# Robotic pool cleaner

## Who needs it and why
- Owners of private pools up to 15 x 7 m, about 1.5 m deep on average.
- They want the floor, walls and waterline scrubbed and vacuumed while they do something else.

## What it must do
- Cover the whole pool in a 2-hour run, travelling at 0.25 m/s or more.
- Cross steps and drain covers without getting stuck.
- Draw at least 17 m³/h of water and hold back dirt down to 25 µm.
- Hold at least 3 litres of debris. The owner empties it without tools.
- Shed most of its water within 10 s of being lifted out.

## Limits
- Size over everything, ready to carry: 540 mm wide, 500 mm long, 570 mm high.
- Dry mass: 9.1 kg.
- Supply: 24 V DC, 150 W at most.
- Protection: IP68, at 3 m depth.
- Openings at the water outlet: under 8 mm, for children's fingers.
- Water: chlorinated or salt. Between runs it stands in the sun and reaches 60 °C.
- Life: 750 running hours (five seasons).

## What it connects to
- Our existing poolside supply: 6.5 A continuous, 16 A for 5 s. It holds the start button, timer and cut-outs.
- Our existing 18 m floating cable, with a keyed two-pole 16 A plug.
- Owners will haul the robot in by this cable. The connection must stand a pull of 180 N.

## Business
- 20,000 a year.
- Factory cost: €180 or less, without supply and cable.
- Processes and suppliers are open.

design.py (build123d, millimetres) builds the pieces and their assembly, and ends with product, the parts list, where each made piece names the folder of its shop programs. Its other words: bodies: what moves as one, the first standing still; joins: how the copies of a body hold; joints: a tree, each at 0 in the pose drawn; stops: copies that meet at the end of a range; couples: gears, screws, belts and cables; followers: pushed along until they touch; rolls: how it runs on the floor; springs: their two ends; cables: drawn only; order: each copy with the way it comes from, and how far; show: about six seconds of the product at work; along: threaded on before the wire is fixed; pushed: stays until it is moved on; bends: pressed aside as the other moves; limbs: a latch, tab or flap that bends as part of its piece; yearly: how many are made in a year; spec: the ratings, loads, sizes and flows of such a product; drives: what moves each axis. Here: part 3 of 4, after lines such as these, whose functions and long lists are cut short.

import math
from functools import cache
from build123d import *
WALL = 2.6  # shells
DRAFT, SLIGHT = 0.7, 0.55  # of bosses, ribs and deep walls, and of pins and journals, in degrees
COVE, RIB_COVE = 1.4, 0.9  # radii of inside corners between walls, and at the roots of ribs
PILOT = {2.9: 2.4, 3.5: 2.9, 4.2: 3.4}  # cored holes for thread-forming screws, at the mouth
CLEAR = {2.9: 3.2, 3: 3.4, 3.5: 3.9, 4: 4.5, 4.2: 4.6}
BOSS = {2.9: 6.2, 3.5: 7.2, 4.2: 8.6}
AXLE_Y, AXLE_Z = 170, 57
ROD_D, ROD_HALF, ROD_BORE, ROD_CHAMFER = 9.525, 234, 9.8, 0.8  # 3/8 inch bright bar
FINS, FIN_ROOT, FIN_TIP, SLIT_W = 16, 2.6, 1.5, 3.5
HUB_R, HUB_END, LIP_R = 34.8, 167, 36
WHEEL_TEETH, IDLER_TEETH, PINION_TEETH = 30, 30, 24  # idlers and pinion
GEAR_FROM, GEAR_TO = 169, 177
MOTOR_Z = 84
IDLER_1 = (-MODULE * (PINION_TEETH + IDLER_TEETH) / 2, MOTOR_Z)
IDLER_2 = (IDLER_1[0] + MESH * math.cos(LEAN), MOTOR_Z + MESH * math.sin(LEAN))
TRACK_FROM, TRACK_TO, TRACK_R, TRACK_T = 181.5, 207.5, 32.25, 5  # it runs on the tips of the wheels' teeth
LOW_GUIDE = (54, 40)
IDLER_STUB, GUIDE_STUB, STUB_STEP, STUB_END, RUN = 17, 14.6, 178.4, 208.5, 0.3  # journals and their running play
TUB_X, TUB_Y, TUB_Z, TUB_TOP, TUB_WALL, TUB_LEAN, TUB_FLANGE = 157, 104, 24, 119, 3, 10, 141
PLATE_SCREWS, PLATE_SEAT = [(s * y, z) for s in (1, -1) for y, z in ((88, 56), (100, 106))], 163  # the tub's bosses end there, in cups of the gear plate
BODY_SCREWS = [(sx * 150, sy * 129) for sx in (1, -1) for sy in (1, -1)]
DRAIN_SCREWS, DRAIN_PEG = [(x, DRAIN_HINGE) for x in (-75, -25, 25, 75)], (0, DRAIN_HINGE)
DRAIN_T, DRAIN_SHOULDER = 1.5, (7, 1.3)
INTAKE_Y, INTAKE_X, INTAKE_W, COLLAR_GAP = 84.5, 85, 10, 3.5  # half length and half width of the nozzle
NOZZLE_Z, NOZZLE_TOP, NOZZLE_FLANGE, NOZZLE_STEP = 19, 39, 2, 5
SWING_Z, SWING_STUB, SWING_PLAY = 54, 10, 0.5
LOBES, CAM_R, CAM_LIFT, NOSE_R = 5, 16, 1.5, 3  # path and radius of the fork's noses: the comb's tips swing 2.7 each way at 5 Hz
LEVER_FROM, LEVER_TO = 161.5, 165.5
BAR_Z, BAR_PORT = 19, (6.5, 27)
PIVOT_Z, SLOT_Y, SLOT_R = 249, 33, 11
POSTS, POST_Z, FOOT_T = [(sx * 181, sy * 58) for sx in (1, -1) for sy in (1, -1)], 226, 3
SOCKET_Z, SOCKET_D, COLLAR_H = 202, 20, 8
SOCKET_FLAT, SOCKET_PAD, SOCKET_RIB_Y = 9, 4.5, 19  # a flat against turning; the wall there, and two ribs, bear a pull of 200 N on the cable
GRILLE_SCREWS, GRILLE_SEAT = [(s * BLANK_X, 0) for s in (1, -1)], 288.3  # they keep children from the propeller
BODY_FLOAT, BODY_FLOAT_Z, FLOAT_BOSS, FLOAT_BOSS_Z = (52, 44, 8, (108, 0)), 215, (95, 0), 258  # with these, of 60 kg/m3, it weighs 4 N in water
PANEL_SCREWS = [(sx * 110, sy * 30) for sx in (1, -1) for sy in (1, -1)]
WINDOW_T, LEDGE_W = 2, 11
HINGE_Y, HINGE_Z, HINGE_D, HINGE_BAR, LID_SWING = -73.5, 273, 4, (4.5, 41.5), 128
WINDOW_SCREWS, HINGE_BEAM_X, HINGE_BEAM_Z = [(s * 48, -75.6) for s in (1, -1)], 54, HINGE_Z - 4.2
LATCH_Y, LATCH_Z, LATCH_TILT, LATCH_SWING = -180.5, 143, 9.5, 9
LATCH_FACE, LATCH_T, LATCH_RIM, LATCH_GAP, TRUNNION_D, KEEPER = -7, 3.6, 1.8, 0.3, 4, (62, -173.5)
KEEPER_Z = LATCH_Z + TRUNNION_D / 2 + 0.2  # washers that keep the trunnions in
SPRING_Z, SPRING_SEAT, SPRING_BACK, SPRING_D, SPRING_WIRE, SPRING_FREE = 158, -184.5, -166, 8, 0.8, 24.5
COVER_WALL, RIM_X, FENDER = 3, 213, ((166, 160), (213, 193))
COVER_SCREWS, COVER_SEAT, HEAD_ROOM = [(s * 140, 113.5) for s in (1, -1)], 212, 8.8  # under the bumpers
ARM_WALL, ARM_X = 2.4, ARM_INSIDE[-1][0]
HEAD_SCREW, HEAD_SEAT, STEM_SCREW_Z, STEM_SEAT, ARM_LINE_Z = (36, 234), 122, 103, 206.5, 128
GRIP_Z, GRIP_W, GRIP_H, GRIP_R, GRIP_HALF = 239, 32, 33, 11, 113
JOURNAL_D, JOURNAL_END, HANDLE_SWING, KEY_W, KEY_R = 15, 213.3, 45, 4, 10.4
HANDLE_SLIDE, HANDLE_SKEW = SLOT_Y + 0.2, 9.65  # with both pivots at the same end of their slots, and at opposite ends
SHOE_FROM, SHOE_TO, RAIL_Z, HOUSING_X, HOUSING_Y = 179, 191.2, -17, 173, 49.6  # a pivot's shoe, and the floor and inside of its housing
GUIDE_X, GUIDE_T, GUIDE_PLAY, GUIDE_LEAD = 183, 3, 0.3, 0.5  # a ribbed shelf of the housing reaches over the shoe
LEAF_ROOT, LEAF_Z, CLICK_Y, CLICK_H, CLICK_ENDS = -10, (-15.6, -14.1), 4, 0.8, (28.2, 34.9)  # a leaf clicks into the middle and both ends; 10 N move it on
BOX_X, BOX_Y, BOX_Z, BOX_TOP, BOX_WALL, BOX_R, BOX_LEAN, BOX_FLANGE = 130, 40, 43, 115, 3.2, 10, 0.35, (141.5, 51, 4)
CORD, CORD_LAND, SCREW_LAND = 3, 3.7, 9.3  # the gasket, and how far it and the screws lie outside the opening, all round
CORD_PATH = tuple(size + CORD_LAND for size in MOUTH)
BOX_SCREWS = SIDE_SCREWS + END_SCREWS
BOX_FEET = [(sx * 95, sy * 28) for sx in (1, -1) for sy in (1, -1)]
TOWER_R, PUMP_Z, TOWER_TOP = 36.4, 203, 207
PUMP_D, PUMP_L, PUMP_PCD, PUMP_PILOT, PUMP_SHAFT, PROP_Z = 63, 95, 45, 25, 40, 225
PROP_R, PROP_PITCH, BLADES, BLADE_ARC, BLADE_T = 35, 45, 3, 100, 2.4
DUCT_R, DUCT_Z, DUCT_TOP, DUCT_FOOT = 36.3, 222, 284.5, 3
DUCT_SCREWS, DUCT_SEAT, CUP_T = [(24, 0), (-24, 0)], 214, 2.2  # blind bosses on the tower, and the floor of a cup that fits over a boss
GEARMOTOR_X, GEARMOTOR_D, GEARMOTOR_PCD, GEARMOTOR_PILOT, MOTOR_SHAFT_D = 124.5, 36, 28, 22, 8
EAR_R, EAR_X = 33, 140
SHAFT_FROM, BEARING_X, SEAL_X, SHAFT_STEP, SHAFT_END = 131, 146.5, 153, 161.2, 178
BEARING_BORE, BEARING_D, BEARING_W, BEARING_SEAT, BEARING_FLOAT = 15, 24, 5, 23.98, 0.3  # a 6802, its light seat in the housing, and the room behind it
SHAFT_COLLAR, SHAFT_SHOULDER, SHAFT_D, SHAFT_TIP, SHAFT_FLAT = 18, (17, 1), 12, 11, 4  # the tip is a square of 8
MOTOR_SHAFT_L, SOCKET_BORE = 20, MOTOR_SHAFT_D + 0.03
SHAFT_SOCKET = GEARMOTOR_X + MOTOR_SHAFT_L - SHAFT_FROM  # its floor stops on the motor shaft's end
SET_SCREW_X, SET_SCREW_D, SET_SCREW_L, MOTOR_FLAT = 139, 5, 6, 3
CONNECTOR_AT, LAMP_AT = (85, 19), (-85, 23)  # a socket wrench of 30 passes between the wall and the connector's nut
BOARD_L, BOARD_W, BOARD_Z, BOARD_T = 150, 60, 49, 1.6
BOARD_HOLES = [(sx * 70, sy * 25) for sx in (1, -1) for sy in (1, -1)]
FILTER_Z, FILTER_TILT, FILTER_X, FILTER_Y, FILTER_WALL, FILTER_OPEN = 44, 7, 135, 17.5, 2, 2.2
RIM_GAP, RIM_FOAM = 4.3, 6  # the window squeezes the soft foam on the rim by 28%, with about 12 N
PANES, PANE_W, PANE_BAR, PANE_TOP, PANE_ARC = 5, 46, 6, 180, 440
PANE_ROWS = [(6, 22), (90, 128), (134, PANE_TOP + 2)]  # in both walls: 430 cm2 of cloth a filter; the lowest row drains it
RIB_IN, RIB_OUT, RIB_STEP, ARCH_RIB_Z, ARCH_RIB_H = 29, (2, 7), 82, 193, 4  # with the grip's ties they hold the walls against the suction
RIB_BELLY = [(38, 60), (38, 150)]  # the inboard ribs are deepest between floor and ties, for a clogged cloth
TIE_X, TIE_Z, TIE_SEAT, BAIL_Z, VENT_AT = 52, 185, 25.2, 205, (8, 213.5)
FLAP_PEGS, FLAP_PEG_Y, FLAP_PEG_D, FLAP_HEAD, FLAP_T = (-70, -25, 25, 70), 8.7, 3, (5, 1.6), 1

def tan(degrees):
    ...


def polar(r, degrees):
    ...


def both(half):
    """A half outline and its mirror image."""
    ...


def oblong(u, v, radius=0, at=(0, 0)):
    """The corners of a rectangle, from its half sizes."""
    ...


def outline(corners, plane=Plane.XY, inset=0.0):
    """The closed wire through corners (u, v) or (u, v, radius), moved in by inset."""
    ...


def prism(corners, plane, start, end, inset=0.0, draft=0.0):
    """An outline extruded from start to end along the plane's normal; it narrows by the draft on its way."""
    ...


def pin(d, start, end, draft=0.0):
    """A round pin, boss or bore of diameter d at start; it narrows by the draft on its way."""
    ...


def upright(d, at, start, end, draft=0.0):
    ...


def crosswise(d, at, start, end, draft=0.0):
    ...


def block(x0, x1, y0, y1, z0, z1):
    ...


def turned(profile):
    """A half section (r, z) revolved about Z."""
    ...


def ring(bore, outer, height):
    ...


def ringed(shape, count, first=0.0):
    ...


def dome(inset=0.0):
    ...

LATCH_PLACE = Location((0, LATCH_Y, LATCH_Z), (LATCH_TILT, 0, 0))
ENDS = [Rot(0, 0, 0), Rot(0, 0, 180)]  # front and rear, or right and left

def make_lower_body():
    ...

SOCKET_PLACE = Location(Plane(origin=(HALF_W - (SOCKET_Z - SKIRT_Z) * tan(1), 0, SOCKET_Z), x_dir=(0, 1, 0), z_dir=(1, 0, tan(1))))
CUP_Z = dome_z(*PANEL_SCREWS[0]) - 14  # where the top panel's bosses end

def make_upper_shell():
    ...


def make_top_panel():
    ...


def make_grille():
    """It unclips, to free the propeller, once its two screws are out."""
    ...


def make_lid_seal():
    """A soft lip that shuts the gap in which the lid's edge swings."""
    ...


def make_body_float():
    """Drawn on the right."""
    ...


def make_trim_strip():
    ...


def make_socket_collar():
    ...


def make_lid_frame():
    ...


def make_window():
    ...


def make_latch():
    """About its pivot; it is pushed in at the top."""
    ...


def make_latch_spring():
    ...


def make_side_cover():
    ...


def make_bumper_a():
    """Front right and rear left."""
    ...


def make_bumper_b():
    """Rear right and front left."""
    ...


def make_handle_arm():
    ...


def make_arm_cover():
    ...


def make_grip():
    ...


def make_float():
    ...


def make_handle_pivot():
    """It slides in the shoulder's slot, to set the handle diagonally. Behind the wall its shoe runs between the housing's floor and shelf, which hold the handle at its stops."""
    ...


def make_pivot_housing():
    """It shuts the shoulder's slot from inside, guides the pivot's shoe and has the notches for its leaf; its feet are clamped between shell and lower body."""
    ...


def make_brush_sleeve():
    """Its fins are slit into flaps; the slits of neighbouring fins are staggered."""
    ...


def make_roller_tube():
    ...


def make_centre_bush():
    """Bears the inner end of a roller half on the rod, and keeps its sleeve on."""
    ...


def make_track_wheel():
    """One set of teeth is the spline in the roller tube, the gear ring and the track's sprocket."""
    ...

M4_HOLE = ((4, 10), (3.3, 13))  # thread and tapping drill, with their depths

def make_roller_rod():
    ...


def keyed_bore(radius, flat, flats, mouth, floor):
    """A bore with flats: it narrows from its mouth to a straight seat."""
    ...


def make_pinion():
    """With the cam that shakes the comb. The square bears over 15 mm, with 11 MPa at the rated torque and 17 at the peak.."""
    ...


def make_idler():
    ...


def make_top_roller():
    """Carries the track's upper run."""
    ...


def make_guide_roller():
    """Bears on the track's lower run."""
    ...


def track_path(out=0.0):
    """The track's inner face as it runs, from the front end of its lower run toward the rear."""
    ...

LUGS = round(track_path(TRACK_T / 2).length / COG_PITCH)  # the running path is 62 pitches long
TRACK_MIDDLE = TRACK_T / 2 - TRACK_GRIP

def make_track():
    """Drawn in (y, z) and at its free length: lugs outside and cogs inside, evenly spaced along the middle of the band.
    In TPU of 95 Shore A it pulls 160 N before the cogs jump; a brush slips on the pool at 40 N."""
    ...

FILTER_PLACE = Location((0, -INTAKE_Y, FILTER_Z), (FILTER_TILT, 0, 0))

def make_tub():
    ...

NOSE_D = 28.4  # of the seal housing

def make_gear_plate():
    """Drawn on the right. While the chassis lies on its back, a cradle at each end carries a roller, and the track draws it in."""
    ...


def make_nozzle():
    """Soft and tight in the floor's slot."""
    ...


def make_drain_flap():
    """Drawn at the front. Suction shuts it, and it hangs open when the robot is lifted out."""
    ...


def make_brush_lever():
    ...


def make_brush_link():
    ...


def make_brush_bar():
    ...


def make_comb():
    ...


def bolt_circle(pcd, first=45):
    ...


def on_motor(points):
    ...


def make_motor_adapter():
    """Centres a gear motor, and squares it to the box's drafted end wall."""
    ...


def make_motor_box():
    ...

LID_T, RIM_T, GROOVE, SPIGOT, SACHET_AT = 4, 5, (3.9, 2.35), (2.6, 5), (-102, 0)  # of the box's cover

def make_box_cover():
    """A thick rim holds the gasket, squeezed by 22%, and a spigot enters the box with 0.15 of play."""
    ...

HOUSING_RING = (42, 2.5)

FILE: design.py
def seal_housing(seat):
    """The drive shaft's bearing centres it; it holds the lip seal, and shuts in the gear motor's screws."""
    ring_r, end, floor = (HOUSING_RING[0] + HOUSING_RING[1]) / 2, SEAL_X + 7.4, BEARING_X + BEARING_W + BEARING_FLOAT
    with BuildPart() as housing:
        add(turned([(18, BOX_X), (ring_r - 1.6, BOX_X), (ring_r - 1.6, BOX_X + 1.9), (ring_r + 1.6, BOX_X + 1.9), (ring_r + 1.6, BOX_X), (28.4, BOX_X), (28.7, EAR_X + 3), (26.2, EAR_X + 3), (25.9, BOX_X + 4.2, COVE),
                    (20.5, BOX_X + 4.2, COVE), (19, BOX_X + 6.4, COVE), (15.4, BOX_X + 6.4, COVE), (15.2, SEAL_X), (NOSE_D / 2 + 0.05, SEAL_X + 1), (NOSE_D / 2 - 0.05, end - 0.6), (NOSE_D / 2 - 0.6, end), (11.4, end), (11, end - 0.5), (11, SEAL_X),
                    (10, SEAL_X), (10, floor), (seat / 2, floor), (seat / 2, BEARING_X), (BEARING_D / 2 + 0.6, BEARING_X - 1), (BEARING_D / 2 + 0.8, BOX_X + 3.4), (17.7, BOX_X + 3.4, COVE)]))
        with BuildSketch(Plane.XY.offset(EAR_X)):
            with PolarLocations(EAR_R - 0.5, 4, 45):
                RectangleRounded(10, 10, 3)
            with PolarLocations(EAR_R, 4, 45):
                Circle(CLEAR[3.5] / 2, mode=Mode.SUBTRACT)
        extrude(amount=3)
    return housing.part


def make_seal_housing():
    return seal_housing(BEARING_SEAT)


def make_drive_shaft():
    """The bearing passes clear over the ground track of the lip seal, and is pressed on before the shaft is fitted."""
    shoulder_d, shoulder_l = SHAFT_SHOULDER
    with BuildPart() as shaft:
        with BuildSketch(Plane.XZ):
            collar, seat, track, tip = SHAFT_COLLAR / 2, BEARING_BORE / 2, SHAFT_D / 2, SHAFT_TIP / 2
            Polygon((0, SHAFT_FROM), (collar, SHAFT_FROM), (collar, BEARING_X - shoulder_l), (shoulder_d / 2, BEARING_X - shoulder_l), (shoulder_d / 2, BEARING_X),
                    (seat, BEARING_X), (seat, SEAL_X - 1.2), (seat - 0.25, SEAL_X - 0.5), (track, SEAL_X - 0.5), (track, SHAFT_STEP - 1.3), (tip, SHAFT_STEP),
                    (tip, SHAFT_END - 0.5), (tip - 0.5, SHAFT_END), (0, SHAFT_END), align=None)
        revolve(axis=Axis.Z)
        add(ringed(block(SHAFT_FLAT, 9, -9, 9, SHAFT_STEP, SHAFT_END), 4), mode=Mode.SUBTRACT)
        socket = SOCKET_BORE / 2
        add(turned([(0, SHAFT_FROM), (socket + 0.3, SHAFT_FROM), (socket, SHAFT_FROM + 0.3), (socket, SHAFT_FROM + SHAFT_SOCKET), (0, SHAFT_FROM + SHAFT_SOCKET)]), mode=Mode.SUBTRACT)
        add([upright(d, (0, 0), SHAFT_END - depth, SHAFT_END) for d, depth in M4_HOLE], mode=Mode.SUBTRACT)
        add(crosswise(SET_SCREW_D, (0, SET_SCREW_X), 0, 10), mode=Mode.SUBTRACT)
    return shaft.part


def blade_rows(low, high, outer=PROP_R, over=0):
    """Radial sections along one blade, between two heights over its middle surface. Left-handed: turned anticlockwise, it lifts the water and tightens its screw."""
    rows = []
    for k in range(7):
        angle = -over + (BLADE_ARC + 2 * over) * k / 6
        z = PROP_Z + 4 + PROP_PITCH * angle / 360
        rows.append(Wire.make_polygon([(*polar(r, -angle), z + h) for r, h in ((5.5, low), (outer, low), (outer, high), (5.5, high))]))
    return rows


PROP_TOP = PUMP_Z + PUMP_SHAFT + 0.2


def make_propeller():
    with BuildPart() as propeller:
        add(ringed(Solid.make_loft(blade_rows(-BLADE_T / 2, BLADE_T / 2)), BLADES))
        add(upright(14.4, (0, 0), PROP_Z, PROP_TOP + 1.5, SLIGHT))
        add(keyed_bore(4.06, MOTOR_FLAT + 0.06, 1, PROP_Z, PUMP_Z + PUMP_SHAFT), mode=Mode.SUBTRACT)
        add(upright(CLEAR[4], (0, 0), PROP_Z, PROP_TOP + 2), mode=Mode.SUBTRACT)
    return propeller.part


def make_duct():
    """A bell-mouthed tube on four vanes and four struts; its foot passes clear over the pump motor's screws. A hoop leaves no opening over 7 for a child's finger."""
    r, throat = DUCT_R, DUCT_Z + 7
    with BuildPart() as duct:
        add(turned([(r + 5, DUCT_Z), (r + 7.6, DUCT_Z + 1), (r + 3.2, throat, 6), (r + 2.6, DUCT_TOP), (r + 0.6, DUCT_TOP), (r, throat - 0.5, 8)]))
        add(upright(62, (0, 0), TOWER_TOP, TOWER_TOP + DUCT_FOOT) - upright(28.9, (0, 0), TOWER_TOP, TOWER_TOP + DUCT_FOOT))
        vane = prism([(22, TOWER_TOP + 1), (30.5, TOWER_TOP + 1), (r + 6, DUCT_Z), (r + 6, DUCT_Z + 1.5), (r + 1.5, throat), (r + 1.2, throat + 4), (r + 0.3, throat + 4), (r - 0.4, DUCT_Z + 1), (22, TOWER_TOP + DUCT_FOOT + 1)], Plane.XZ, -2, 2)
        flanks = prism(oblong(31.6, 1.7), Plane.XY, TOWER_TOP, throat, draft=0.6) + prism(oblong(15, 1.35, at=(45, 0)), Plane.XY, throat + 5, TOWER_TOP, draft=0.6)
        add(ringed(vane & flanks, 4) + ringed(vane & flanks & block(28.5, 60, -3, 3, TOWER_TOP, throat + 5), 4, 45))
        add(turned([(r - 3.6, DUCT_Z - 5.6), (r - 1.1, DUCT_Z - 5.6), (r - 1, DUCT_Z - 3.4), (r - 3.7, DUCT_Z - 3.4)]))  # the hoop
        add([upright(BONDED_SEAL[1] + 1.4, at, TOWER_TOP, TOWER_TOP + DUCT_FOOT) for at in bolt_circle(PUMP_PCD)], mode=Mode.SUBTRACT)
        add([upright(BOSS[3.5] + 4.6, at, DUCT_SEAT + CUP_T, TOWER_TOP + 1, -DRAFT) for at in DUCT_SCREWS])
        add([upright(BOSS[3.5] + 0.4, at, DUCT_SEAT, TOWER_TOP, -DRAFT) + upright(CLEAR[3.5], at, DUCT_SEAT, DUCT_Z) for at in DUCT_SCREWS], mode=Mode.SUBTRACT)
    return duct.part


def make_control_board():
    with BuildPart() as board:
        with BuildSketch():
            Rectangle(BOARD_L, BOARD_W)
            with Locations(*BOARD_HOLES):
                Circle(CLEAR[2.9] / 2, mode=Mode.SUBTRACT)
        extrude(amount=BOARD_T)
    return board.part


# ---- Filters, upright about the middle of their floor

def basket(inset=0.0):
    wedge = lambda half, angle, plane: prism(both([(half, 0), (half + (250 + 2 * inset) * tan(angle), 250 + 2 * inset)]), plane, -200, 200, inset)
    with BuildPart() as body:
        add(wedge(FILTER_X, 1, Plane.XZ) & wedge(FILTER_Y, FILTER_OPEN, Plane.YZ))
        fillet(body.edges().filter_by(lambda edge: abs(edge.tangent_at().Z) > 0.9), max(5 - inset, 1))
    return body.part.solid()


def basket_room(gap=0.0):
    """Its rim lies close under the window."""
    return FILTER_PLACE.inverse() * dome(WINDOW_T + RIM_GAP + gap)


CLOTH_PLANES = [Plane(origin=(0, s * FILTER_Y, 0), x_dir=(-s, 0, 0), z_dir=(0, s, -tan(FILTER_OPEN))) for s in (1, -1)]
PANE_HALF = (PANES * (PANE_W + PANE_BAR) - PANE_BAR) / 2


def pane_arch(margin=0.0, draft=0.0, start=-FILTER_WALL - 1.5, end=2):
    """The top of the panes follows the rim."""
    return upright(2 * (PANE_ARC + margin), (0, PANE_TOP - PANE_ARC), start, end, draft)


def filter_ribs():
    """Upright ones on the bars, and an arch under the rim, on the outside of both walls."""
    wall = lambda z: FILTER_Y + z * tan(FILTER_OPEN)
    (low, high), top, lift = RIB_OUT, ARCH_RIB_Z + 2, ARCH_RIB_Z - PANE_TOP
    inboard = [(wall(3) - 1, 3), (RIB_IN, 3.3), *RIB_BELLY, (RIB_IN, top), (wall(top) - 1, top)]
    outboard = [(wall(3) - 1, 3), (wall(3) + low, 3.1), (wall(RIB_STEP) + low, RIB_STEP), (wall(RIB_STEP) + high, RIB_STEP + 10), (wall(150) + high, 150), (wall(180) + ARCH_RIB_H - 0.5, 180), (wall(top) + ARCH_RIB_H - 0.5, top), (wall(top) - 1, top)]
    ribs = []
    for end, plane, side in zip(ENDS, CLOTH_PLANES, (inboard, outboard)):
        under = Location(plane) * pane_arch(lift, 2, -2, 16)
        for place in GridLocations(PANE_W + PANE_BAR, 0, PANES - 1, 1).local_locations:
            ribs.append((end * place * (prism(side, Plane.YZ, -2, 2) & prism(oblong(1.1, 300), Plane.XZ, -FILTER_Y + 1, -40, draft=1))) & under)
        arch = pane_arch(lift + 1, 2, -1, ARCH_RIB_H) - pane_arch(lift - 1, -2, -1, ARCH_RIB_H)
        ribs.append(Location(plane) * (arch & prism(oblong(PANE_HALF + 1, 50, at=(0, PANE_TOP)), Plane.XY, -1, 9, draft=2)))
    return ribs


def through_walls(d, x, z, start, end, draft=0.0):
    """Four alike: to each side of the middle, in each wall."""
    return [pin(d, (sx * x, sy * start, z), (sx * x, sy * end, z), draft) for sx in (1, -1) for sy in (1, -1)]


FILTER_SLOT = oblong(INTAKE_X - 3, 7.5, 3, (0, -2.5))


def filter_basket(head_d, head_h):
    column = [prism(oblong(PANE_W / 2, (high - low) / 2, 2, (0, (low + high) / 2)), Plane.XY, -FILTER_WALL - 1, 1, draft=-FILTER_OPEN - 1) for low, high in PANE_ROWS]
    panes = [(place * pane) & pane_arch(draft=-FILTER_OPEN - 1) for place in GridLocations(PANE_W + PANE_BAR, 0, PANES, 1).local_locations for pane in column]
    with BuildPart() as body:
        add(basket() & basket_room())
        add(prism(oblong(INTAKE_X + COLLAR_GAP - 0.6, INTAKE_W + COLLAR_GAP - 0.7, 5), Plane.XY, 0, -3) - prism(oblong(INTAKE_X + 0.9, INTAKE_W + 0.8, 3), Plane.XY, 0, -3))  # enters the tub's collar
        add(filter_ribs() + through_walls(8.4, TIE_X, TIE_Z, FILTER_Y, TIE_SEAT, 1))
        add(through_walls(CLEAR[2.9], TIE_X, TIE_Z, FILTER_Y, RIB_IN), mode=Mode.SUBTRACT)
        add(through_walls(2.5, *VENT_AT, FILTER_Y, RIB_IN)[::2], mode=Mode.SUBTRACT)  # the air under the window leaves here
        add([basket(FILTER_WALL), prism(FILTER_SLOT, Plane.XY, 0, 3)], mode=Mode.SUBTRACT)
        add([Location(plane) * pane for plane in CLOTH_PLANES for pane in panes], mode=Mode.SUBTRACT)
        top = FILTER_WALL + FLAP_T
        add([upright(d, (x, FLAP_PEG_Y), z0, z1) for x in FLAP_PEGS for d, z0, z1 in ((FLAP_PEG_D, 1, top), (head_d, top, top + head_h))])  # studs, staked over the flap
    return body.part


def make_filter_basket():
    return filter_basket(*FLAP_HEAD)


def make_filter_grip():
    """A bail to lift the filter by."""
    bail = both([(TIE_X, TIE_Z + 1), (TIE_X - 7, BAIL_Z - 1.5, 10)])
    with BuildPart() as grip:
        for s in (1, -1):
            add(prism(bail, Plane.XZ, 0, s * 6, -1.5, 1) - prism(bail, Plane.XZ, 0, s * 6, 1.5, -1) - block(1.5 - TIE_X, TIE_X - 1.5, -9, 9, TIE_Z - 5, TIE_Z + 2.8))
        add(through_walls(BOSS[2.9] + 0.5, TIE_X, TIE_Z, 0, TIE_SEAT, SLIGHT))
        add(through_walls(PILOT[2.9] + 0.1, TIE_X, TIE_Z, TIE_SEAT, 2, SLIGHT), mode=Mode.SUBTRACT)
        add(basket(FILTER_WALL), mode=Mode.INTERSECT)
    return grip.part


RIM_SKIRT, RIM_W = 5, 5


def make_filter_seal():
    """Foam on the basket's rim, so that no water passes between it and the window."""
    with BuildPart() as seal:
        add(basket(0.1) - basket_room())
        add(basket(FILTER_WALL - 0.3) - basket_room(RIM_SKIRT))
        add(basket_room(-RIM_FOAM), mode=Mode.INTERSECT)
        add([basket(FILTER_WALL + RIM_W), block(-200, 200, -100, 100, -10, 100)], mode=Mode.SUBTRACT)
    return seal.part


CLOTH_HEM, CLOTH_T = 2.5, 1


def make_filter_cloth():
    """PP microfibre of 20 microns, welded to the inside of a wall, so that the flow presses it on the bars."""
    foot, top = PANE_ROWS[0][0] - CLOTH_HEM, PANE_ROWS[-1][1] + CLOTH_HEM
    with BuildPart() as cloth:
        add(prism(oblong(PANE_HALF + CLOTH_HEM, (top - foot) / 2, 3, (0, (top + foot) / 2)), Plane.XY, 0, CLOTH_T))
        add(pane_arch(CLOTH_HEM), mode=Mode.INTERSECT)
    return cloth.part


FLAP_SIZE, FLAP_MIDDLE = (2 * INTAKE_X + 4, 27), 0.5


def make_intake_flap():
    """Lifts with the flow and keeps the dirt in when the pump stops."""
    with BuildPart() as flap:
        with BuildSketch():
            with Locations((0, FLAP_MIDDLE)):
                RectangleRounded(*FLAP_SIZE, 3)
            with Locations(*[(x, FLAP_PEG_Y) for x in FLAP_PEGS]):
                Circle(FLAP_PEG_D / 2 + 0.1, mode=Mode.SUBTRACT)
        extrude(amount=FLAP_T)
    return flap.part


# ---- Bought parts

def screw(d, length, head_d, head_h, pointed):
    """A pan head with a cross recess; the shank points to -Z."""
    tip = [(0.1 * d, -length), (d / 2, 0.8 * d - length)] if pointed else [(0.385 * d, -length), (d / 2, 0.12 * d - length)]
    with BuildPart() as body:
        add(turned([(0, -length), *tip, (d / 2, 0), (head_d / 2, 0), (head_d / 2, head_h, 0.5 * head_h), (0, head_h)]))
        add(ringed(prism([(-0.3 * head_d, head_h), (-0.1 * head_d, 0.35 * head_h), (0.1 * head_d, 0.35 * head_h), (0.3 * head_d, head_h)], Plane.XZ, -0.11 * d, 0.11 * d), 4)[:2], mode=Mode.SUBTRACT)
    return body.part


@cache
def tapping_screw(d, length):
    return screw(d, length, round(1.9 * d, 1), round(0.83 * d, 1), True)


@cache
def machine_screw(d, length):
    """ISO 7045."""
    return screw(d, length, *{3: (5.6, 2.4), 4: (8, 3.1)}[d], False)


def make_set_screw():
    with BuildPart() as body:
        add(turned([(0, -SET_SCREW_L), (1.75, -SET_SCREW_L), (SET_SCREW_D / 2, 0.75 - SET_SCREW_L), (SET_SCREW_D / 2, 0), (0, 0)]))
        with BuildSketch():
            RegularPolygon(1.25, 6, major_radius=False)
        extrude(amount=-2.3, mode=Mode.SUBTRACT)
    return body.part


def bearing_ring(bore, outer, height):
    with BuildPart() as body:
        add(ring(bore, outer, height))
        chamfer(body.edges().filter_by(GeomType.CIRCLE), 0.3)
    return body.part


TINY_WASHER, SMALL_WASHER, WIDE_WASHER, BONDED_SEAL = (3.2, 9, 0.8), (4.3, 12, 1), (4.3, 20, 1.2), (4.1, 8.6, 1)


@cache
def o_ring(bore, cord):
    with BuildPart() as body:
        Torus((bore + cord) / 2, cord / 2)
    return body.part


def make_box_gasket():
    path = outline(oblong(*CORD_PATH))
    with BuildPart() as gasket:
        with BuildSketch(Plane(origin=path @ 0, z_dir=path % 0)):
            Circle(CORD / 2)
        sweep(path=path)
    return gasket.part


@cache
def shaft_seal(shaft, outer=22, width=7):
    """DIN 3760 type AS: the sprung lip looks to +Z, toward the water, and grease fills the room between it and the second lip."""
    r, h = shaft / 2, (outer - shaft) / 2
    case = [(0.93, 0), (1, 0.1), (1, 0.9), (0.93, 1), (0.76, 1), (0.72, 0.95), (0.72, 0.28)]
    lip = [(0.3, 0.28), (0.25, 0.42), (0.3, 0.56), (0.3, 0.76), (0.36, 0.8), (0.36, 0.88), (0.3, 0.95), (0.23, 0.95), (0, 0.72), (0.17, 0.3), (0.15, 0.2), (0, 0.06), (0, 0)]
    with BuildPart() as seal:
        add(turned([(r + a * h, b * width) for a, b in case] + [(r + a * width, b * width) for a, b in lip]))
    return seal.part


GEARBOX_L, CAN_L, ENCODER_L, PLUG_OFF = 39.5, 57, 14, 7.2


def make_gearbox():
    with BuildPart() as body:
        Cylinder(GEARMOTOR_D / 2, GEARBOX_L, align=(Align.CENTER, Align.CENTER, Align.MAX))
        chamfer(body.edges().filter_by(GeomType.CIRCLE), 0.4)
        add(upright(GEARMOTOR_PILOT, (0, 0), 0, 2.5))
        add([upright(3, at, 0, -7) for at in bolt_circle(GEARMOTOR_PCD)] + [upright(8.2, (0, 0), 3, -7)], mode=Mode.SUBTRACT)
    return body.part


def make_drive_motor():
    end = -GEARBOX_L - CAN_L
    with BuildPart() as motor:
        add(upright(GEARMOTOR_D - 0.2, (0, 0), -GEARBOX_L, end))
        fillet(motor.edges().group_by(Axis.Z)[0], 1)
        add(upright(32.2, (0, 0), end, end - ENCODER_L))  # encoder under its cap
        with Locations((0, -PLUG_OFF, end - ENCODER_L - 2)):
            Box(15, 5, 5)  # six-way plug
        with Locations((0, -PLUG_OFF, end - ENCODER_L - 3)):
            Box(13, 3.6, 4, mode=Mode.SUBTRACT)
    return motor.part


def make_gearbox_shaft():
    with BuildPart() as shaft:
        add(upright(MOTOR_SHAFT_D, (0, 0), -7, MOTOR_SHAFT_L))
        chamfer(shaft.edges().group_by(Axis.Z)[-1], 0.4)
        add(block(MOTOR_FLAT, 9, -5, 5, 5, MOTOR_SHAFT_L), mode=Mode.SUBTRACT)
    return shaft.part


ROTOR_D = 38


def make_pump_motor():
    """Can with magnets, brushes and two 608 bearings; its face lies on z = 0."""
    with BuildPart() as motor:
        add(turned([(0, -PUMP_L), (PUMP_D / 2 - 1, -PUMP_L, 2), (PUMP_D / 2 - 1, 12 - PUMP_L), (PUMP_D / 2, 12 - PUMP_L), (PUMP_D / 2, 0, 1), (PUMP_PILOT / 2, 0), (PUMP_PILOT / 2, 2), (4.05, 2),
                    (4.05, -14), (ROTOR_D / 2 + 0.5, -14), (ROTOR_D / 2 + 0.5, 18 - PUMP_L), (4.05, 18 - PUMP_L), (4.05, 4.9 - PUMP_L), (0, 4.9 - PUMP_L)]))
        add([upright(4, at, 0, -11) for at in bolt_circle(PUMP_PCD)], mode=Mode.SUBTRACT)
    return motor.part


def make_pump_rotor():
    with BuildPart() as rotor:
        add([upright(8, (0, 0), 5 - PUMP_L, PUMP_SHAFT), upright(ROTOR_D, (0, 0), 18.2 - PUMP_L, -14.2)])
        add([block(MOTOR_FLAT, 9, -5, 5, PROP_Z - PUMP_Z, PUMP_SHAFT), upright(4, (0, 0), PUMP_SHAFT, PUMP_SHAFT - 11)], mode=Mode.SUBTRACT)
    return rotor.part


def hexagon(across, start, end, bore=0):
    with BuildPart() as nut:
        with BuildSketch(Plane.XY.offset(start)):
            RegularPolygon(across / 2, 6, major_radius=False)
            if bore:
                Circle(bore / 2, mode=Mode.SUBTRACT)
        extrude(amount=end - start)
    return nut.part


CONNECTOR_IN, CONNECTOR_OUT, PLUG_THREAD, PLUG_TOP = -10, 15, (14, 5.5), 40


def make_box_connector():
    """M16 x 1.5 into the box, with its sealing ring; M14 x 1 for the plug's nut."""
    with BuildPart() as connector:
        add(hexagon(19, 1, PLUG_THREAD[1]))
        add(turned([(0, CONNECTOR_IN), (7.3, CONNECTOR_IN), (8, CONNECTOR_IN + 0.7), (8, 0), (9.4, 0), (9.4, 1.5), (PLUG_THREAD[0] / 2, 1.5), (PLUG_THREAD[0] / 2, CONNECTOR_OUT), (0, CONNECTOR_OUT)]))
    return connector.part


def make_plug():
    """Slim enough to pass the socket's hole and nut."""
    (d, start), top = PLUG_THREAD, PLUG_TOP
    with BuildPart() as plug:
        add(turned([(d / 2, start), (9, start), (9, 20, 1), (6.5, 20), (6.5, top - 9), (4.6, top), (0, top), (0, CONNECTOR_OUT + 2), (d / 2, CONNECTOR_OUT + 2)]))
    return plug.part


def make_lamp():
    with BuildPart() as lamp:
        add(turned([(0, -16), (6, -16), (6, 0), (9, 0), (9, 3), (7.5, 3), (7.5, 10, 6), (0, 10)]))
    return lamp.part


def make_socket():
    """Two poles, a keyway and a thread for the floating cable's plug; its flange lies on z = 0."""
    with BuildPart() as socket:
        add(turned([(0, -24), (6, -24), (7.5, -18), (SOCKET_D / 2, -18), (SOCKET_D / 2, 0), (12.7, 0), (12.7, 4, 0.8), (10.8, 4), (10.8, 19.5, 0.8), (8, 19.5), (8, 17.5), (0, 17.5)]))
        add([upright(2.6, (0, s * 3.2), 8, 18) for s in (1, -1)], mode=Mode.SUBTRACT)
        add([block(-9.3, -6, -1.2, 1.2, 12, 20), block(-9, 9, SOCKET_FLAT, 12, -19, 0)], mode=Mode.SUBTRACT)
        add([turned([(10.2, z), (11.2, z - 0.6), (11.2, z + 0.6)]) for z in range(6, 19, 2)], mode=Mode.SUBTRACT)
    return socket.part


def make_desiccant():
    with BuildPart() as bag:
        Box(36, 30.6, 10, align=(Align.CENTER, Align.CENTER, Align.MIN))
        fillet(bag.edges(), 3)
    return bag.part


# ---- Where the pieces lie

SIDES = (1, -1)  # right, left


def axle(side, at, turn=0.0, x=0.0):
    """A round piece on an axis across the robot, with its own +X turned from +y toward +z."""
    return Location(Plane(origin=(side * x, *at), x_dir=(0, *polar(1, turn)), z_dir=(side, 0, 0)))


def up(at, z):
    return Pos(*at, z)


def down(at, z):
    return Pos(*at, z) * Rot(180, 0, 0)


def meshed(turn, at, count, other, other_count):
    """The turn of a gear that meshes with one that is turned so."""
    line = math.degrees(math.atan2(other[1] - at[1], other[0] - at[0]))
    return line + 180 + 180 / other_count - (turn - line) * count / other_count


FRONT, REAR, MOTOR = (-AXLE_Y, AXLE_Z), (AXLE_Y, AXLE_Z), (0, MOTOR_Z)
REAR_TURN = math.degrees((LUGS // 4 * track_path(TRACK_MIDDLE).length / LUGS - AXLE_Y) / (TRACK_R + TRACK_MIDDLE)) - 90 + 180 / WHEEL_TEETH
FRONT_TURN = 180 - REAR_TURN
IDLER_2_TURN = meshed(FRONT_TURN, FRONT, WHEEL_TEETH, IDLER_2, IDLER_TEETH)
IDLER_1_TURN = meshed(IDLER_2_TURN, IDLER_2, IDLER_TEETH, IDLER_1, IDLER_TEETH)
PINION_TURN = 90 + math.remainder(meshed(IDLER_1_TURN, IDLER_1, IDLER_TEETH, MOTOR, PINION_TEETH) - 90, 360 / PINION_TEETH)
CAM_TURN = 90 / LOBES - PINION_TURN  # of a lobe on the pinion; the comb hangs plumb
ROLLERS = [(side, at, turn) for at, turn in ((FRONT, FRONT_TURN), (REAR, REAR_TURN)) for side in SIDES]
TOP_ROLLERS = [(side, (s * IDLER_1[0], MOTOR_Z)) for side in SIDES for s in (1, -1)]
LOW_ROLLERS = [(side, (-s * LOW_GUIDE[0], LOW_GUIDE[1])) for side in SIDES for s in (1, -1)]
HANDLE = [Pos(0, 0, PIVOT_Z) * end for end in ENDS]
FILTERS = [end * FILTER_PLACE for end in ENDS]
ALONG_X = Location(Plane.YZ)


def copies(places, piece):
    return [place * piece for place in places]


if __name__ == "__main__":
    assembly = Compound(children=[
        Location() * make_tub(),  # Tub-1
        Location() * make_lower_body(),  # Lower body-1
        Location() * make_upper_shell(),  # Upper shell-1
        Location() * make_top_panel(),  # Top panel-1
        Location() * make_grille(),  # Grille-1
        *copies(ENDS, make_lid_seal()),  # Lid seal
        *copies(ENDS, make_body_float()),  # Body float
        *copies(ENDS, make_trim_strip()),  # Trim strip
        *copies(ENDS, make_lid_frame()),  # Lid frame
        *copies(ENDS, make_window()),  # Window
        *copies([end * LATCH_PLACE for end in ENDS], make_latch()),  # Latch
        *copies([end * Pos(0, SPRING_BACK, SPRING_Z) * Rot(90, 0, 0) for end in ENDS], make_latch_spring()),  # Latch spring
        *copies(ENDS, make_side_cover()),  # Side cover
        *copies(ENDS, make_bumper_a()),  # Bumper A
        *copies(ENDS, make_bumper_b()),  # Bumper B
        *copies(HANDLE, make_handle_pivot()),  # Handle pivot
        *copies(HANDLE, make_pivot_housing()),  # Pivot housing
        *copies(HANDLE, make_handle_arm()),  # Handle arm
        *copies(HANDLE, make_arm_cover()),  # Arm cover
        *copies(HANDLE, make_float()),  # Float
        Pos(0, 0, PIVOT_Z + GRIP_Z) * ALONG_X * make_grip(),  # Grip-1
        SOCKET_PLACE * make_socket_collar(),  # Socket collar-1
        *copies([axle(1, FRONT), axle(1, REAR)], make_roller_rod()),  # Roller rod
        *copies([axle(*roller) for roller in ROLLERS], make_roller_tube()),  # Roller tube
        *copies([axle(*roller) for roller in ROLLERS], make_centre_bush()),  # Centre bush
        *copies([axle(*roller) for roller in ROLLERS], make_track_wheel()),  # Track wheel
        *copies([axle(side, at, 180 + 180 / FINS * (side < 0 and at == FRONT)) for side, at, _ in ROLLERS], make_brush_sleeve()),  # Brush sleeve
        *copies([end * ALONG_X for end in ENDS], make_track()),  # Track
        *copies(ENDS, make_gear_plate()),  # Gear plate
        *copies([axle(side, MOTOR, PINION_TURN) for side in SIDES], make_pinion()),  # Pinion
        *copies([axle(side, at, turn) for side in SIDES for at, turn in ((IDLER_1, IDLER_1_TURN), (IDLER_2, IDLER_2_TURN))], make_idler()),  # Idler
        *copies([axle(*roller) for roller in TOP_ROLLERS], make_top_roller()),  # Top roller
        *copies([axle(*roller) for roller in LOW_ROLLERS], make_guide_roller()),  # Guide roller
        Location() * make_brush_lever(),  # Brush lever-1
        ENDS[1] * make_brush_link(),  # Brush link-1
        ALONG_X * make_brush_bar(),  # Brush bar-1
        Location() * make_comb(),  # Comb-1

        *copies([end * Pos(0, -INTAKE_Y) for end in ENDS], make_nozzle()),  # Nozzle
        *copies([end * Pos(0, 0, TUB_Z - DRAIN_T) for end in ENDS], make_drain_flap()),  # Drain flap
        *copies(FILTERS, make_filter_basket()),  # Filter basket
        *copies(FILTERS, make_filter_seal()),  # Filter seal
        *copies(FILTERS, make_filter_grip()),  # Filter grip
        *copies([place * Location(plane.offset(-FILTER_WALL - CLOTH_T)) for place in FILTERS for plane in CLOTH_PLANES], make_filter_cloth()),  # Filter cloth
        *copies([place * Pos(0, 0, FILTER_WALL) for place in FILTERS], make_intake_flap()),  # Intake flap
        Location() * make_motor_box(),  # Motor box-1
        Location() * make_box_cover(),  # Box cover-1
        *copies(ENDS, make_motor_adapter()),  # Motor adapter
        *copies([axle(side, MOTOR) for side in SIDES], make_seal_housing()),  # Seal housing
        *copies([axle(side, MOTOR, PINION_TURN) for side in SIDES], make_drive_shaft()),  # Drive shaft
        Location() * make_propeller(),  # Propeller-1
        Location() * make_duct(),  # Duct-1
        Pos(0, 0, BOARD_Z) * make_control_board(),  # Control board-1
        *copies([axle(side, MOTOR, 90, GEARMOTOR_X) for side in SIDES], make_gearbox()),  # Gearbox
        *copies([axle(side, MOTOR, 90, GEARMOTOR_X) for side in SIDES], make_drive_motor()),  # Drive motor
        *copies([axle(side, MOTOR, PINION_TURN, GEARMOTOR_X) for side in SIDES], make_gearbox_shaft()),  # Gearbox shaft
        Pos(0, 0, PUMP_Z) * make_pump_motor(),  # Pump motor-1
        Pos(0, 0, PUMP_Z) * make_pump_rotor(),  # Pump rotor-1
        *copies([axle(side, MOTOR, 0, BEARING_X) for side in SIDES], bearing_ring(BEARING_BORE, 17.9, BEARING_W)),  # Bearing inner ring
        *copies([axle(side, MOTOR, 0, BEARING_X) for side in SIDES], bearing_ring(18, BEARING_D, BEARING_W)),  # Bearing outer ring
        *copies([axle(side, MOTOR, 0, SEAL_X) for side in SIDES], shaft_seal(SHAFT_D)),  # Drive seal
        Pos(0, 0, TOWER_TOP) * shaft_seal(8),  # Pump seal-1
        *copies([axle(side, MOTOR, 0, BOX_X + 0.95) for side in SIDES], o_ring(*HOUSING_RING)),  # Housing ring
        Pos(0, 0, BOX_Z - GROOVE[1] / 2) * make_box_gasket(),  # Box gasket-1
        up(CONNECTOR_AT, BOX_TOP) * make_box_connector(),  # Box connector-1
        up(CONNECTOR_AT, BOX_TOP - BOX_WALL) * hexagon(22, -4.5, 0, 16),  # Connector nut-1
        up(CONNECTOR_AT, BOX_TOP) * make_plug(),  # Plug-1
        up(LAMP_AT, BOX_TOP) * make_lamp(),  # Lamp-1
        up(LAMP_AT, BOX_TOP - BOX_WALL) * hexagon(15, -3, 0, 12),  # Lamp nut-1
        SOCKET_PLACE * Pos(0, 0, COLLAR_H) * make_socket(),  # Socket-1
        SOCKET_PLACE * Pos(0, 0, -SOCKET_PAD) * hexagon(24, -5, 0, SOCKET_D),  # Socket nut-1
        up(SACHET_AT, BOX_Z) * make_desiccant(),  # Desiccant-1
        *copies([axle(side, at, 0, PLATE_SEAT + CUP_T) for side in SIDES for at in PLATE_SCREWS], tapping_screw(3.5, 9.5)),  # Plate screw
        *copies([axle(side, at, 0, COVER_SEAT + COVER_WALL) for side in SIDES for at in COVER_SCREWS], tapping_screw(4.2, 16)),  # Cover screw
        *copies([axle(side, at, 0, ROD_HALF + COVER_WALL) for side in SIDES for at in (FRONT, REAR)], machine_screw(4, 10)),  # Rod screw
        *copies([axle(side, IDLER_2, 0, STUB_STEP) for side in SIDES], ring(*WIDE_WASHER)),  # Idler washer
        *copies([axle(side, IDLER_2, 0, STUB_STEP + WIDE_WASHER[2]) for side in SIDES], tapping_screw(3.5, 13)),  # Idler screw
        *copies([axle(side, (0, SWING_Z), 0, LEVER_TO + SWING_PLAY) for side in SIDES], ring(*SMALL_WASHER)),  # Swing washer
        *copies([axle(side, (0, SWING_Z), 0, LEVER_TO + SWING_PLAY + SMALL_WASHER[2]) for side in SIDES], tapping_screw(3.5, 9.5)),  # Swing screw
        *copies([axle(side, (s * BAR_PORT[0], BAR_PORT[1]), 0, LEVER_TO) for side in SIDES for s in (1, -1)], tapping_screw(3.5, 13)),  # Bar screw
        *copies([axle(side, MOTOR, 0, SHAFT_END + 0.2) for side in SIDES], ring(*SMALL_WASHER)),  # Pinion washer
        *copies([axle(side, MOTOR, 0, SHAFT_END + 1.2) for side in SIDES], machine_screw(4, 10)),  # Pinion screw
        *copies([axle(side, MOTOR, PINION_TURN) * Pos(MOTOR_FLAT + SET_SCREW_L, 0, SET_SCREW_X) * Rot(0, 90, 0) for side in SIDES], make_set_screw()),  # Set screw
        *copies([axle(side, at, 0, BOX_X) for side in SIDES for at in on_motor(bolt_circle(GEARMOTOR_PCD))], machine_screw(3, 12)),  # Gearbox screw
        *copies([axle(side, at, 0, EAR_X + 3) for side in SIDES for at in on_motor(bolt_circle(2 * EAR_R))], tapping_screw(3.5, 13)),  # Housing screw
        *copies([up(at, TOWER_TOP) for at in bolt_circle(PUMP_PCD)], ring(*BONDED_SEAL)),  # Sealing washer
        *copies([up(at, TOWER_TOP + BONDED_SEAL[2]) for at in bolt_circle(PUMP_PCD)], machine_screw(4, 12)),  # Pump screw
        *copies([up(at, DUCT_SEAT + CUP_T) for at in DUCT_SCREWS], tapping_screw(3.5, 9.5)),  # Duct screw
        up((0, 0), PROP_TOP + 1.5) * machine_screw(4, 10),  # Propeller screw-1
        *copies([up(at, BOARD_Z + BOARD_T) for at in BOARD_HOLES], tapping_screw(2.9, 9.5)),  # Board screw
        *copies([down(at, BOX_Z - RIM_T) for at in BOX_SCREWS], tapping_screw(4.2, 16)),  # Box screw
        *copies([down(at, TUB_Z) for at in BOX_FEET], tapping_screw(4.2, 16)),  # Foot screw
        *copies([end * down(at, TUB_Z - DRAIN_SHOULDER[1]) for end in ENDS for at in DRAIN_SCREWS], ring(*SMALL_WASHER)),  # Drain washer
        *copies([end * down(at, TUB_Z - DRAIN_SHOULDER[1] - SMALL_WASHER[2]) for end in ENDS for at in DRAIN_SCREWS], tapping_screw(3.5, 9.5)),  # Drain screw
        *copies([down(at, TUB_TOP - TUB_WALL) for at in BODY_SCREWS], tapping_screw(4.2, 16)),  # Body screw
        *copies([down(at, POST_Z - 3) for at in POSTS], tapping_screw(4.2, 22)),  # Post screw
        *copies([down(at, CUP_Z - WALL) for at in PANEL_SCREWS], tapping_screw(3.5, 13)),  # Panel screw
        *copies([up(at, GRILLE_SEAT) for at in GRILLE_SCREWS], tapping_screw(3.5, 13)),  # Grille screw
        *copies([end * down(at, HINGE_BEAM_Z) for end in ENDS for at in WINDOW_SCREWS], ring(*TINY_WASHER)),  # Window washer
        *copies([end * down(at, HINGE_BEAM_Z - TINY_WASHER[2]) for end in ENDS for at in WINDOW_SCREWS], tapping_screw(2.9, 6.5)),  # Window screw
        *copies([place * Location((x, s * TIE_SEAT, TIE_Z), (-s * 90, 0, 0)) for place in FILTERS for s in SIDES for x in (TIE_X, -TIE_X)], tapping_screw(2.9, 9.5)),  # Tie screw
        *copies([end * down(FLOAT_BOSS, FLOAT_BOSS_Z) for end in ENDS], ring(*WIDE_WASHER)),  # Float washer
        *copies([end * down(FLOAT_BOSS, FLOAT_BOSS_Z - WIDE_WASHER[2]) for end in ENDS], tapping_screw(4.2, 16)),  # Float screw
        *copies([end * up((s * KEEPER[0], KEEPER[1]), KEEPER_Z) for end in ENDS for s in (1, -1)], ring(*WIDE_WASHER)),  # Keeper washer
        *copies([end * up((s * KEEPER[0], KEEPER[1]), KEEPER_Z + WIDE_WASHER[2]) for end in ENDS for s in (1, -1)], tapping_screw(4.2, 16)),  # Keeper screw
        *copies([place * axle(1, (0, 0), 0, JOURNAL_END) for place in HANDLE], ring(*WIDE_WASHER)),  # Pivot washer
        *copies([place * axle(1, (0, 0), 0, JOURNAL_END + WIDE_WASHER[2]) for place in HANDLE], tapping_screw(4.2, 16)),  # Pivot screw
        *copies([place * axle(1, (0, GRIP_Z), 0, GRIP_HALF + ARM_WALL) for place in HANDLE], tapping_screw(4.2, 22)),  # Grip screw
        *copies([place * axle(1, (s * HEAD_SCREW[0], HEAD_SCREW[1]), 0, HEAD_SEAT + 2.5) for place in HANDLE for s in (1, -1)], tapping_screw(3.5, 13)),  # Head screw
        *copies([place * axle(-1, (0, STEM_SCREW_Z), 0, -STEM_SEAT) for place in HANDLE], tapping_screw(3.5, 13)),  # Stem screw
    ])


def made(name, material, finish, **more):
    return {name: {"folder": name.lower().replace(" ", "_"), "material": material, "finish": finish, **more}}


def bought(names, what, **more):
    return {name: {"bought": what, **more} for name in names.split(", ")}


def named(name, *numbers):
    """Copies by number; one number n gives the first n."""
    return [f"{name}-{n}" for n in (range(1, numbers[0] + 1) if len(numbers) == 1 else numbers)]


def tapped(d, pitch, places, start, end, male=False):
    return [{"male": male, "d": d, "pitch": pitch, "from": [*at, start], "to": [*at, end]} for at in places]


def put(names, way=None, travel=40, **more):
    return {"put": [names] if isinstance(names, str) else names, **({"from": list(way), "travel": travel} if way else {}), **more}


def hinge(name, at, axis=(1, 0, 0), **more):
    return {"name": name, "type": "hinge", "on": "frame", "moves": name, "at": list(at), "axis": list(axis), **more}


BLUE, WHITE, GREY, LIGHT, DARK, BLACK = "#1f52a3 plastic", "#e9e9e9 plastic", "#85878a plastic", "#a4a6ab plastic", "#3c3d40 plastic", "#1c1c1e plastic"
STAINLESS = dict(finish="stainless steel", material="stainless steel 316")
GEAR_MOTOR = "planetary gear motor 36 mm, 24 V, 60 rpm, 3 N m, encoder"
PUMP_MOTOR = "brushed DC motor 63 mm, 24 V, 85 W, 2800 rpm, 0.29 N m, ball bearings, ground stainless shaft"
SOCKET = "sealed DC power inlet socket M20 for the 24 V supply, 2 poles, keyed, 16 A, IP68, with 450 mm of lead and nut"
LAMP = "sealed LED lamp M12, blue, 24 V, 0.5 W, IP68, with nut"
CONNECTOR = "sealed bulkhead connector M16 x 1.5, 2 poles, keyed, 16 A, IP68, with locknut and screw-locked plug"
UP, DOWN = (0, 0, 1), (0, 0, -1)
HANDS = [("right", 1, 1), ("left", -1, 2)]  # name, side, number of its copies
FACES = [("front", -1, 1), ("rear", 1, 2)]


def motor_unit():
    steps = [put("Motor box-1"), put("Pump seal-1", UP), put(["Pump motor-1", "Pump rotor-1"], DOWN, 210), put(named("Sealing washer", 4), UP), put(named("Pump screw", 4), UP),
             put("Duct-1", UP, 60), put(named("Duct screw", 2), UP, 100), put("Propeller-1", UP, 70), put("Propeller screw-1", UP, 60),
             put("Box connector-1", UP), put("Connector nut-1", DOWN, 80), put("Lamp-1", UP), put("Lamp nut-1", DOWN, 80)]
    for hand, s, n in HANDS:
        out = (s, 0, 0)
        steps += [put(f"Motor adapter-{n}", path=[[-s * 5, 0, 0], [0, 0, -70]]),
                  put([f"Gearbox-{n}", f"Drive motor-{n}", f"Gearbox shaft-{n}"], path=[[-s * 20.5, 0, 0], [0, 0, -70]]), put(named("Gearbox screw", *range(4 * n - 3, 4 * n + 1)), out),
                  {"group": f"{hand} shaft", "steps": [put(f"Drive shaft-{n}"), put([f"Bearing outer ring-{n}", f"Bearing inner ring-{n}"], out)]}, put(f"@{hand} shaft", out), put(f"Set screw-{n}", (0, *polar(1, PINION_TURN))),
                  {"group": f"{hand} housing", "steps": [put(f"Seal housing-{n}"), put(f"Housing ring-{n}", (-s, 0, 0))]},
                  put(f"@{hand} housing", out, 60), put(named("Housing screw", *range(4 * n - 3, 4 * n + 1)), out), put(f"Drive seal-{n}", out)]  # the seal goes over the square on a sleeve
    cover_steps = [put("Box cover-1"), put("Box gasket-1", UP), put("Desiccant-1", UP), put("Control board-1", UP), put(named("Board screw", 4), UP)]
    return [*steps, {"group": "box cover", "steps": cover_steps}, put("@box cover", DOWN), put(named("Box screw", len(BOX_SCREWS)), DOWN)]


def top_unit():
    steps = [put("Upper shell-1"), put("Socket collar-1", (1, 0, tan(1))), put("Socket-1", (1, 0, tan(1))), put("Socket nut-1", (-1, 0, -tan(1)))]
    steps += [put(f"Handle pivot-{n}", path=[[-s * 26, 0, 0], [0, 0, -120]]) for _, s, n in HANDS] + [put(f"Pivot housing-{n}", path=[[s * (SHOE_FROM - GUIDE_X - GUIDE_PLAY), 0, -0.1], [0, 0, -120]]) for _, s, n in HANDS]
    steps += [put(named("Lid seal", 2), UP), put("Top panel-1", UP), put(named("Panel screw", 4), DOWN), put(named("Trim strip", 2), UP), put("Grille-1", UP), put(named("Grille screw", 2), UP)]
    return [*steps, *[put(named(piece, 2), DOWN, 110) for piece in ("Body float", "Float washer", "Float screw")]]


def order():
    steps = [put("Tub-1"), put(named("Nozzle", 2), UP, 110), put(named("Drain flap", 2), DOWN), put(named("Drain washer", 8), DOWN), put(named("Drain screw", 8), DOWN),
             {"group": "motor unit", "steps": motor_unit()}, put("@motor unit", UP, 110), put(named("Foot screw", 4), DOWN)]
    for _, s, n in HANDS:
        steps += [put(f"Gear plate-{n}", (s, 0, 0)), put(named("Plate screw", *range(4 * n - 3, 4 * n + 1)), (s, 0, 0), 60)]
    steps += [{"group": "comb", "steps": [put("Brush bar-1"), put("Comb-1", (1, 0, 0), 330)]}, put("@comb", DOWN)]
    for (_, s, n), lever in zip(HANDS, ("Brush lever-1", "Brush link-1")):
        out, pair = (s, 0, 0), (2 * n - 1, 2 * n)
        steps += [put(piece, out) for piece in (lever, named("Bar screw", *pair), f"Swing washer-{n}", f"Swing screw-{n}", f"Pinion-{n}", f"Pinion washer-{n}", f"Pinion screw-{n}")]
        steps += [put(piece, out, 60) for piece in (*named("Idler", *pair), f"Idler washer-{n}", f"Idler screw-{n}", named("Top roller", *pair), named("Guide roller", *pair))]
    for face, way, k in FACES:
        rod = [put(f"Roller rod-{k}")]
        for hand, s, n in HANDS:
            m = 2 * k - 2 + n
            half = [put(f"Roller tube-{m}"), put(f"Brush sleeve-{m}", (-s, 0, 0), 140), put(f"Centre bush-{m}", (-s, 0, 0)), put(f"Track wheel-{m}", (s, 0, 0))]
            rod += [{"group": f"{hand} {face} half", "steps": half}, put(f"@{hand} {face} half", (s, 0, 0), 250)]
        steps += [{"group": f"{face} roller", "steps": rod}, put(f"@{face} roller", (0, way, 0), 80)]
    for hand, s, n in HANDS:
        out, pair = (s, 0, 0), (2 * n - 1, 2 * n)
        steps += [put(f"Track-{n}", in_place="wound")]  # endless: it is stretched and walked over the wheels' flanges
        steps += [put(f"Side cover-{n}", out, 90), put(named("Cover screw", *pair), out, 50), put(named("Rod screw", *pair), out), put([f"Bumper A-{n}", f"Bumper B-{n}"], out)]
    latches = [put("Lower body-1")]
    for face, s, n in FACES:
        lift = (0, s * tan(FILTER_TILT), 1)
        inside = [put(piece, lift, 250) for piece in (f"Intake flap-{n}", named("Filter cloth", 2 * n - 1, 2 * n), f"Filter grip-{n}")]
        ties = [put(named("Tie screw", 4 * n - k - 1, 4 * n - k), (0, -s * way, way * tan(FILTER_TILT))) for k, way in ((2, 1), (0, -1))]
        steps += [{"group": f"{face} filter", "steps": [put(f"Filter basket-{n}"), *inside, *ties, put(f"Filter seal-{n}", lift)]}, put(f"@{face} filter", lift, 260)]
        latches += [put(f"Latch-{n}", UP, 60), put(f"Latch spring-{n}", UP), put(named("Keeper washer", 2 * n - 1, 2 * n), UP), put(named("Keeper screw", 2 * n - 1, 2 * n), UP)]
    lids = [put(f"Lid frame-{n}", path=[[0, s * 3, 0], [0, 0, 80]]) for _, s, n in FACES]
    body = [{"group": "lower body", "steps": latches}, put("@lower body"), *lids, {"group": "top", "steps": top_unit()}, put("@top", UP, 110), put(named("Post screw", 4), DOWN, 120), put(named("Window", 2), UP),
            put(named("Window washer", 4), DOWN, 170), put(named("Window screw", 4), DOWN, 170)]
    steps += [{"group": "body", "steps": body}, put("Plug-1", UP), put("@body", UP, 190), put(named("Body screw", 4), DOWN, 120)]
    steps += [put("Handle arm-1", (1, 0, 0)), put("Grip-1", (-1, 0, 0)), put("Handle arm-2", (-1, 0, 0))]
    for _, s, n in HANDS:
        steps += [put(piece, (s, 0, 0), 110) for piece in (f"Grip screw-{n}", f"Pivot washer-{n}", f"Pivot screw-{n}", f"Float-{n}", f"Arm cover-{n}", named("Head screw", 2 * n - 1, 2 * n))]
        steps += [put(f"Stem screw-{n}", (-s, 0, 0))]
    return steps


bodies, joints, couples, stops, joins = {"frame": []}, [], [], [], []
for hand, s, n in HANDS:
    drive, rear, pinion, first, second = (f"{hand} {part}" for part in ("drive", "rear roller", "pinion", "first idler", "second idler"))
    for name, m, at in ((drive, n, FRONT), (rear, n + 2, REAR)):
        bodies[name] = [f"{piece}-{m}" for piece in ("Roller tube", "Track wheel", "Brush sleeve", "Centre bush")]
        joints.append(hinge(name, (s * HUB_END, *at)))
        joins.append([f"Brush sleeve-{m}", f"Roller tube-{m}", "press"])
    bodies[pinion] = [f"{piece}-{n}" for piece in ("Gearbox shaft", "Drive shaft", "Set screw", "Bearing inner ring", "Pinion", "Pinion washer", "Pinion screw")]
    bodies[first], bodies[second] = [f"Idler-{2 * n - 1}"], [f"Idler-{2 * n}"]
    joints += [hinge(name, (s * GEAR_FROM, *at)) for name, at in ((pinion, MOTOR), (first, IDLER_1), (second, IDLER_2))]
    couples += [{"follows": second, "drive": drive, "ratio": -WHEEL_TEETH / IDLER_TEETH, "between": [f"Idler-{2 * n}", f"Track wheel-{n}"]},
                {"follows": first, "drive": second, "ratio": -1, "between": [f"Idler-{2 * n - 1}", f"Idler-{2 * n}"]},
                {"follows": pinion, "drive": first, "ratio": -IDLER_TEETH / PINION_TEETH, "between": [f"Pinion-{n}", f"Idler-{2 * n - 1}"]},
                {"follows": rear, "drive": drive, "between": [f"Track wheel-{n + 2}", f"Track wheel-{n}"], "belt": f"Track-{n}"}]
    joins += [[f"{a}-{n}", f"{b}-{n}", how] for a, b, how in (("Bearing inner ring", "Drive shaft", "press"), ("Bearing outer ring", "Seal housing", "press"), ("Drive seal", "Seal housing", "press"),
                                                              ("Bumper A", "Side cover", "snap"), ("Bumper B", "Side cover", "snap"))]
for piece, rollers in (("Top roller", TOP_ROLLERS), ("Guide roller", LOW_ROLLERS)):
    for k, (s, at) in enumerate(rollers, 1):
        bodies[name := f"{piece.lower()} {k}"] = [f"{piece}-{k}"]
        joints.append(hinge(name, (s * TRACK_FROM, *at)))
        hand, _, n = HANDS[s < 0]
        couples.append({"follows": name, "drive": f"{hand} drive", "between": [f"{piece}-{k}", f"Track wheel-{n}"], "belt": f"Track-{n}"})
for face, s, n in FACES:
    lid_name, latch_name, nozzle_name = f"{face} lid", f"{face} latch", f"{face} nozzle"
    bodies |= {lid_name: [f"Lid frame-{n}", f"Window-{n}", *named("Window washer", 2 * n - 1, 2 * n), *named("Window screw", 2 * n - 1, 2 * n)], latch_name: [f"Latch-{n}"], nozzle_name: [f"Nozzle-{n}"]}
    joints += [hinge(lid_name, (0, -s * HINGE_Y, HINGE_Z), (s, 0, 0), range=[0, LID_SWING], after={latch_name: LATCH_SWING}, holds_by="hand"),
               hinge(latch_name, (0, -s * LATCH_Y, LATCH_Z), (s, 0, 0), range=[0, LATCH_SWING]),
               {"name": nozzle_name, "type": "slide", "on": "frame", "moves": nozzle_name, "at": [0, s * INTAKE_Y, TUB_Z], "axis": [0, 0, -1],
                "range": [0, NOZZLE_TOP - NOZZLE_FLANGE - TUB_Z - TUB_WALL], "holds_by": [f"Nozzle-{n}", "Tub-1"]}]
    stops += [{"joint": lid_name, "at": LID_SWING, "between": [f"Window-{n}", "Top panel-1"]}]
    stops += [{"joint": latch_name, "at": at, "between": [f"Latch-{n}", "Lower body-1"]} for at in (0, LATCH_SWING)]
    stops += [{"joint": nozzle_name, "at": joints[-1]["range"][1], "between": [f"Nozzle-{n}", "Tub-1"]}, {"joint": nozzle_name, "at": 0, "between": [f"Nozzle-{n}", f"Filter basket-{n}"]}]
    joins += [[f"Window-{n}", f"Lid frame-{n}", "snap"], [f"Trim strip-{n}", "Top panel-1", "weld"], [f"Filter basket-{n}", "Tub-1", "rests"], [f"Filter seal-{n}", f"Filter basket-{n}", "press"],
              *[[cloth, f"Filter basket-{n}", "weld"] for cloth in named("Filter cloth", 2 * n - 1, 2 * n)], [f"Intake flap-{n}", f"Filter basket-{n}", "stake"]]
bodies |= {"pump": ["Pump rotor-1", "Propeller-1", "Propeller screw-1"],
           "comb": ["Brush lever-1", "Brush link-1", "Brush bar-1", "Comb-1", *named("Bar screw", 4)],
           "pivots": [copy for piece in ("Handle pivot", "Pivot washer", "Pivot screw") for copy in named(piece, 2)],
           "handle": ["Grip-1", *named("Head screw", 4), *[copy for piece in ("Handle arm", "Arm cover", "Float", "Grip screw", "Stem screw") for copy in named(piece, 2)]]}
joints += [hinge("pump", (0, 0, PUMP_Z), UP), hinge("comb", (0, 0, SWING_Z), range=[-3.2, 3.2]),
           {"name": "setting", "type": "turn-slide", "on": "frame", "moves": "pivots", "at": [0, 0, PIVOT_Z], "axis": [0, 1, 0], "about": list(UP),
            "range": {"slide": [-HANDLE_SLIDE, HANDLE_SLIDE], "turn": [-HANDLE_SKEW, HANDLE_SKEW]}, "holds_by": ["Handle pivot-1", "Pivot housing-1"]},
           hinge("handle", (0, 0, PIVOT_Z), on="pivots", range=[-HANDLE_SWING, HANDLE_SWING], holds_by="hand")]  # in water its floats hold the handle up
stops += [{"joint": f"setting.{move}", "at": s * end, "between": ["Handle pivot-1", "Upper shell-1"]} for move, end in (("slide", HANDLE_SLIDE), ("turn", HANDLE_SKEW)) for s in SIDES]
limbs = [{"name": f"{hand} click", "of": f"Handle pivot-{n}", "box": [[SHOE_FROM - 1, LEAF_ROOT + 0.5, RAIL_Z - 2], [SHOE_TO + 1, CLICK_Y + 4, LEAF_Z[1] + 1]],
          "at": [s * SHOE_TO, s * LEAF_ROOT, PIVOT_Z + sum(LEAF_Z) / 2], "axis": [s, 0, 0], "range": [0, 4.5]} for hand, s, n in HANDS]
clicks = [{"joint": f"{hand} click", "between": [f"{hand} click", f"Pivot housing-{n}"], "toward": -1} for hand, _, n in HANDS]
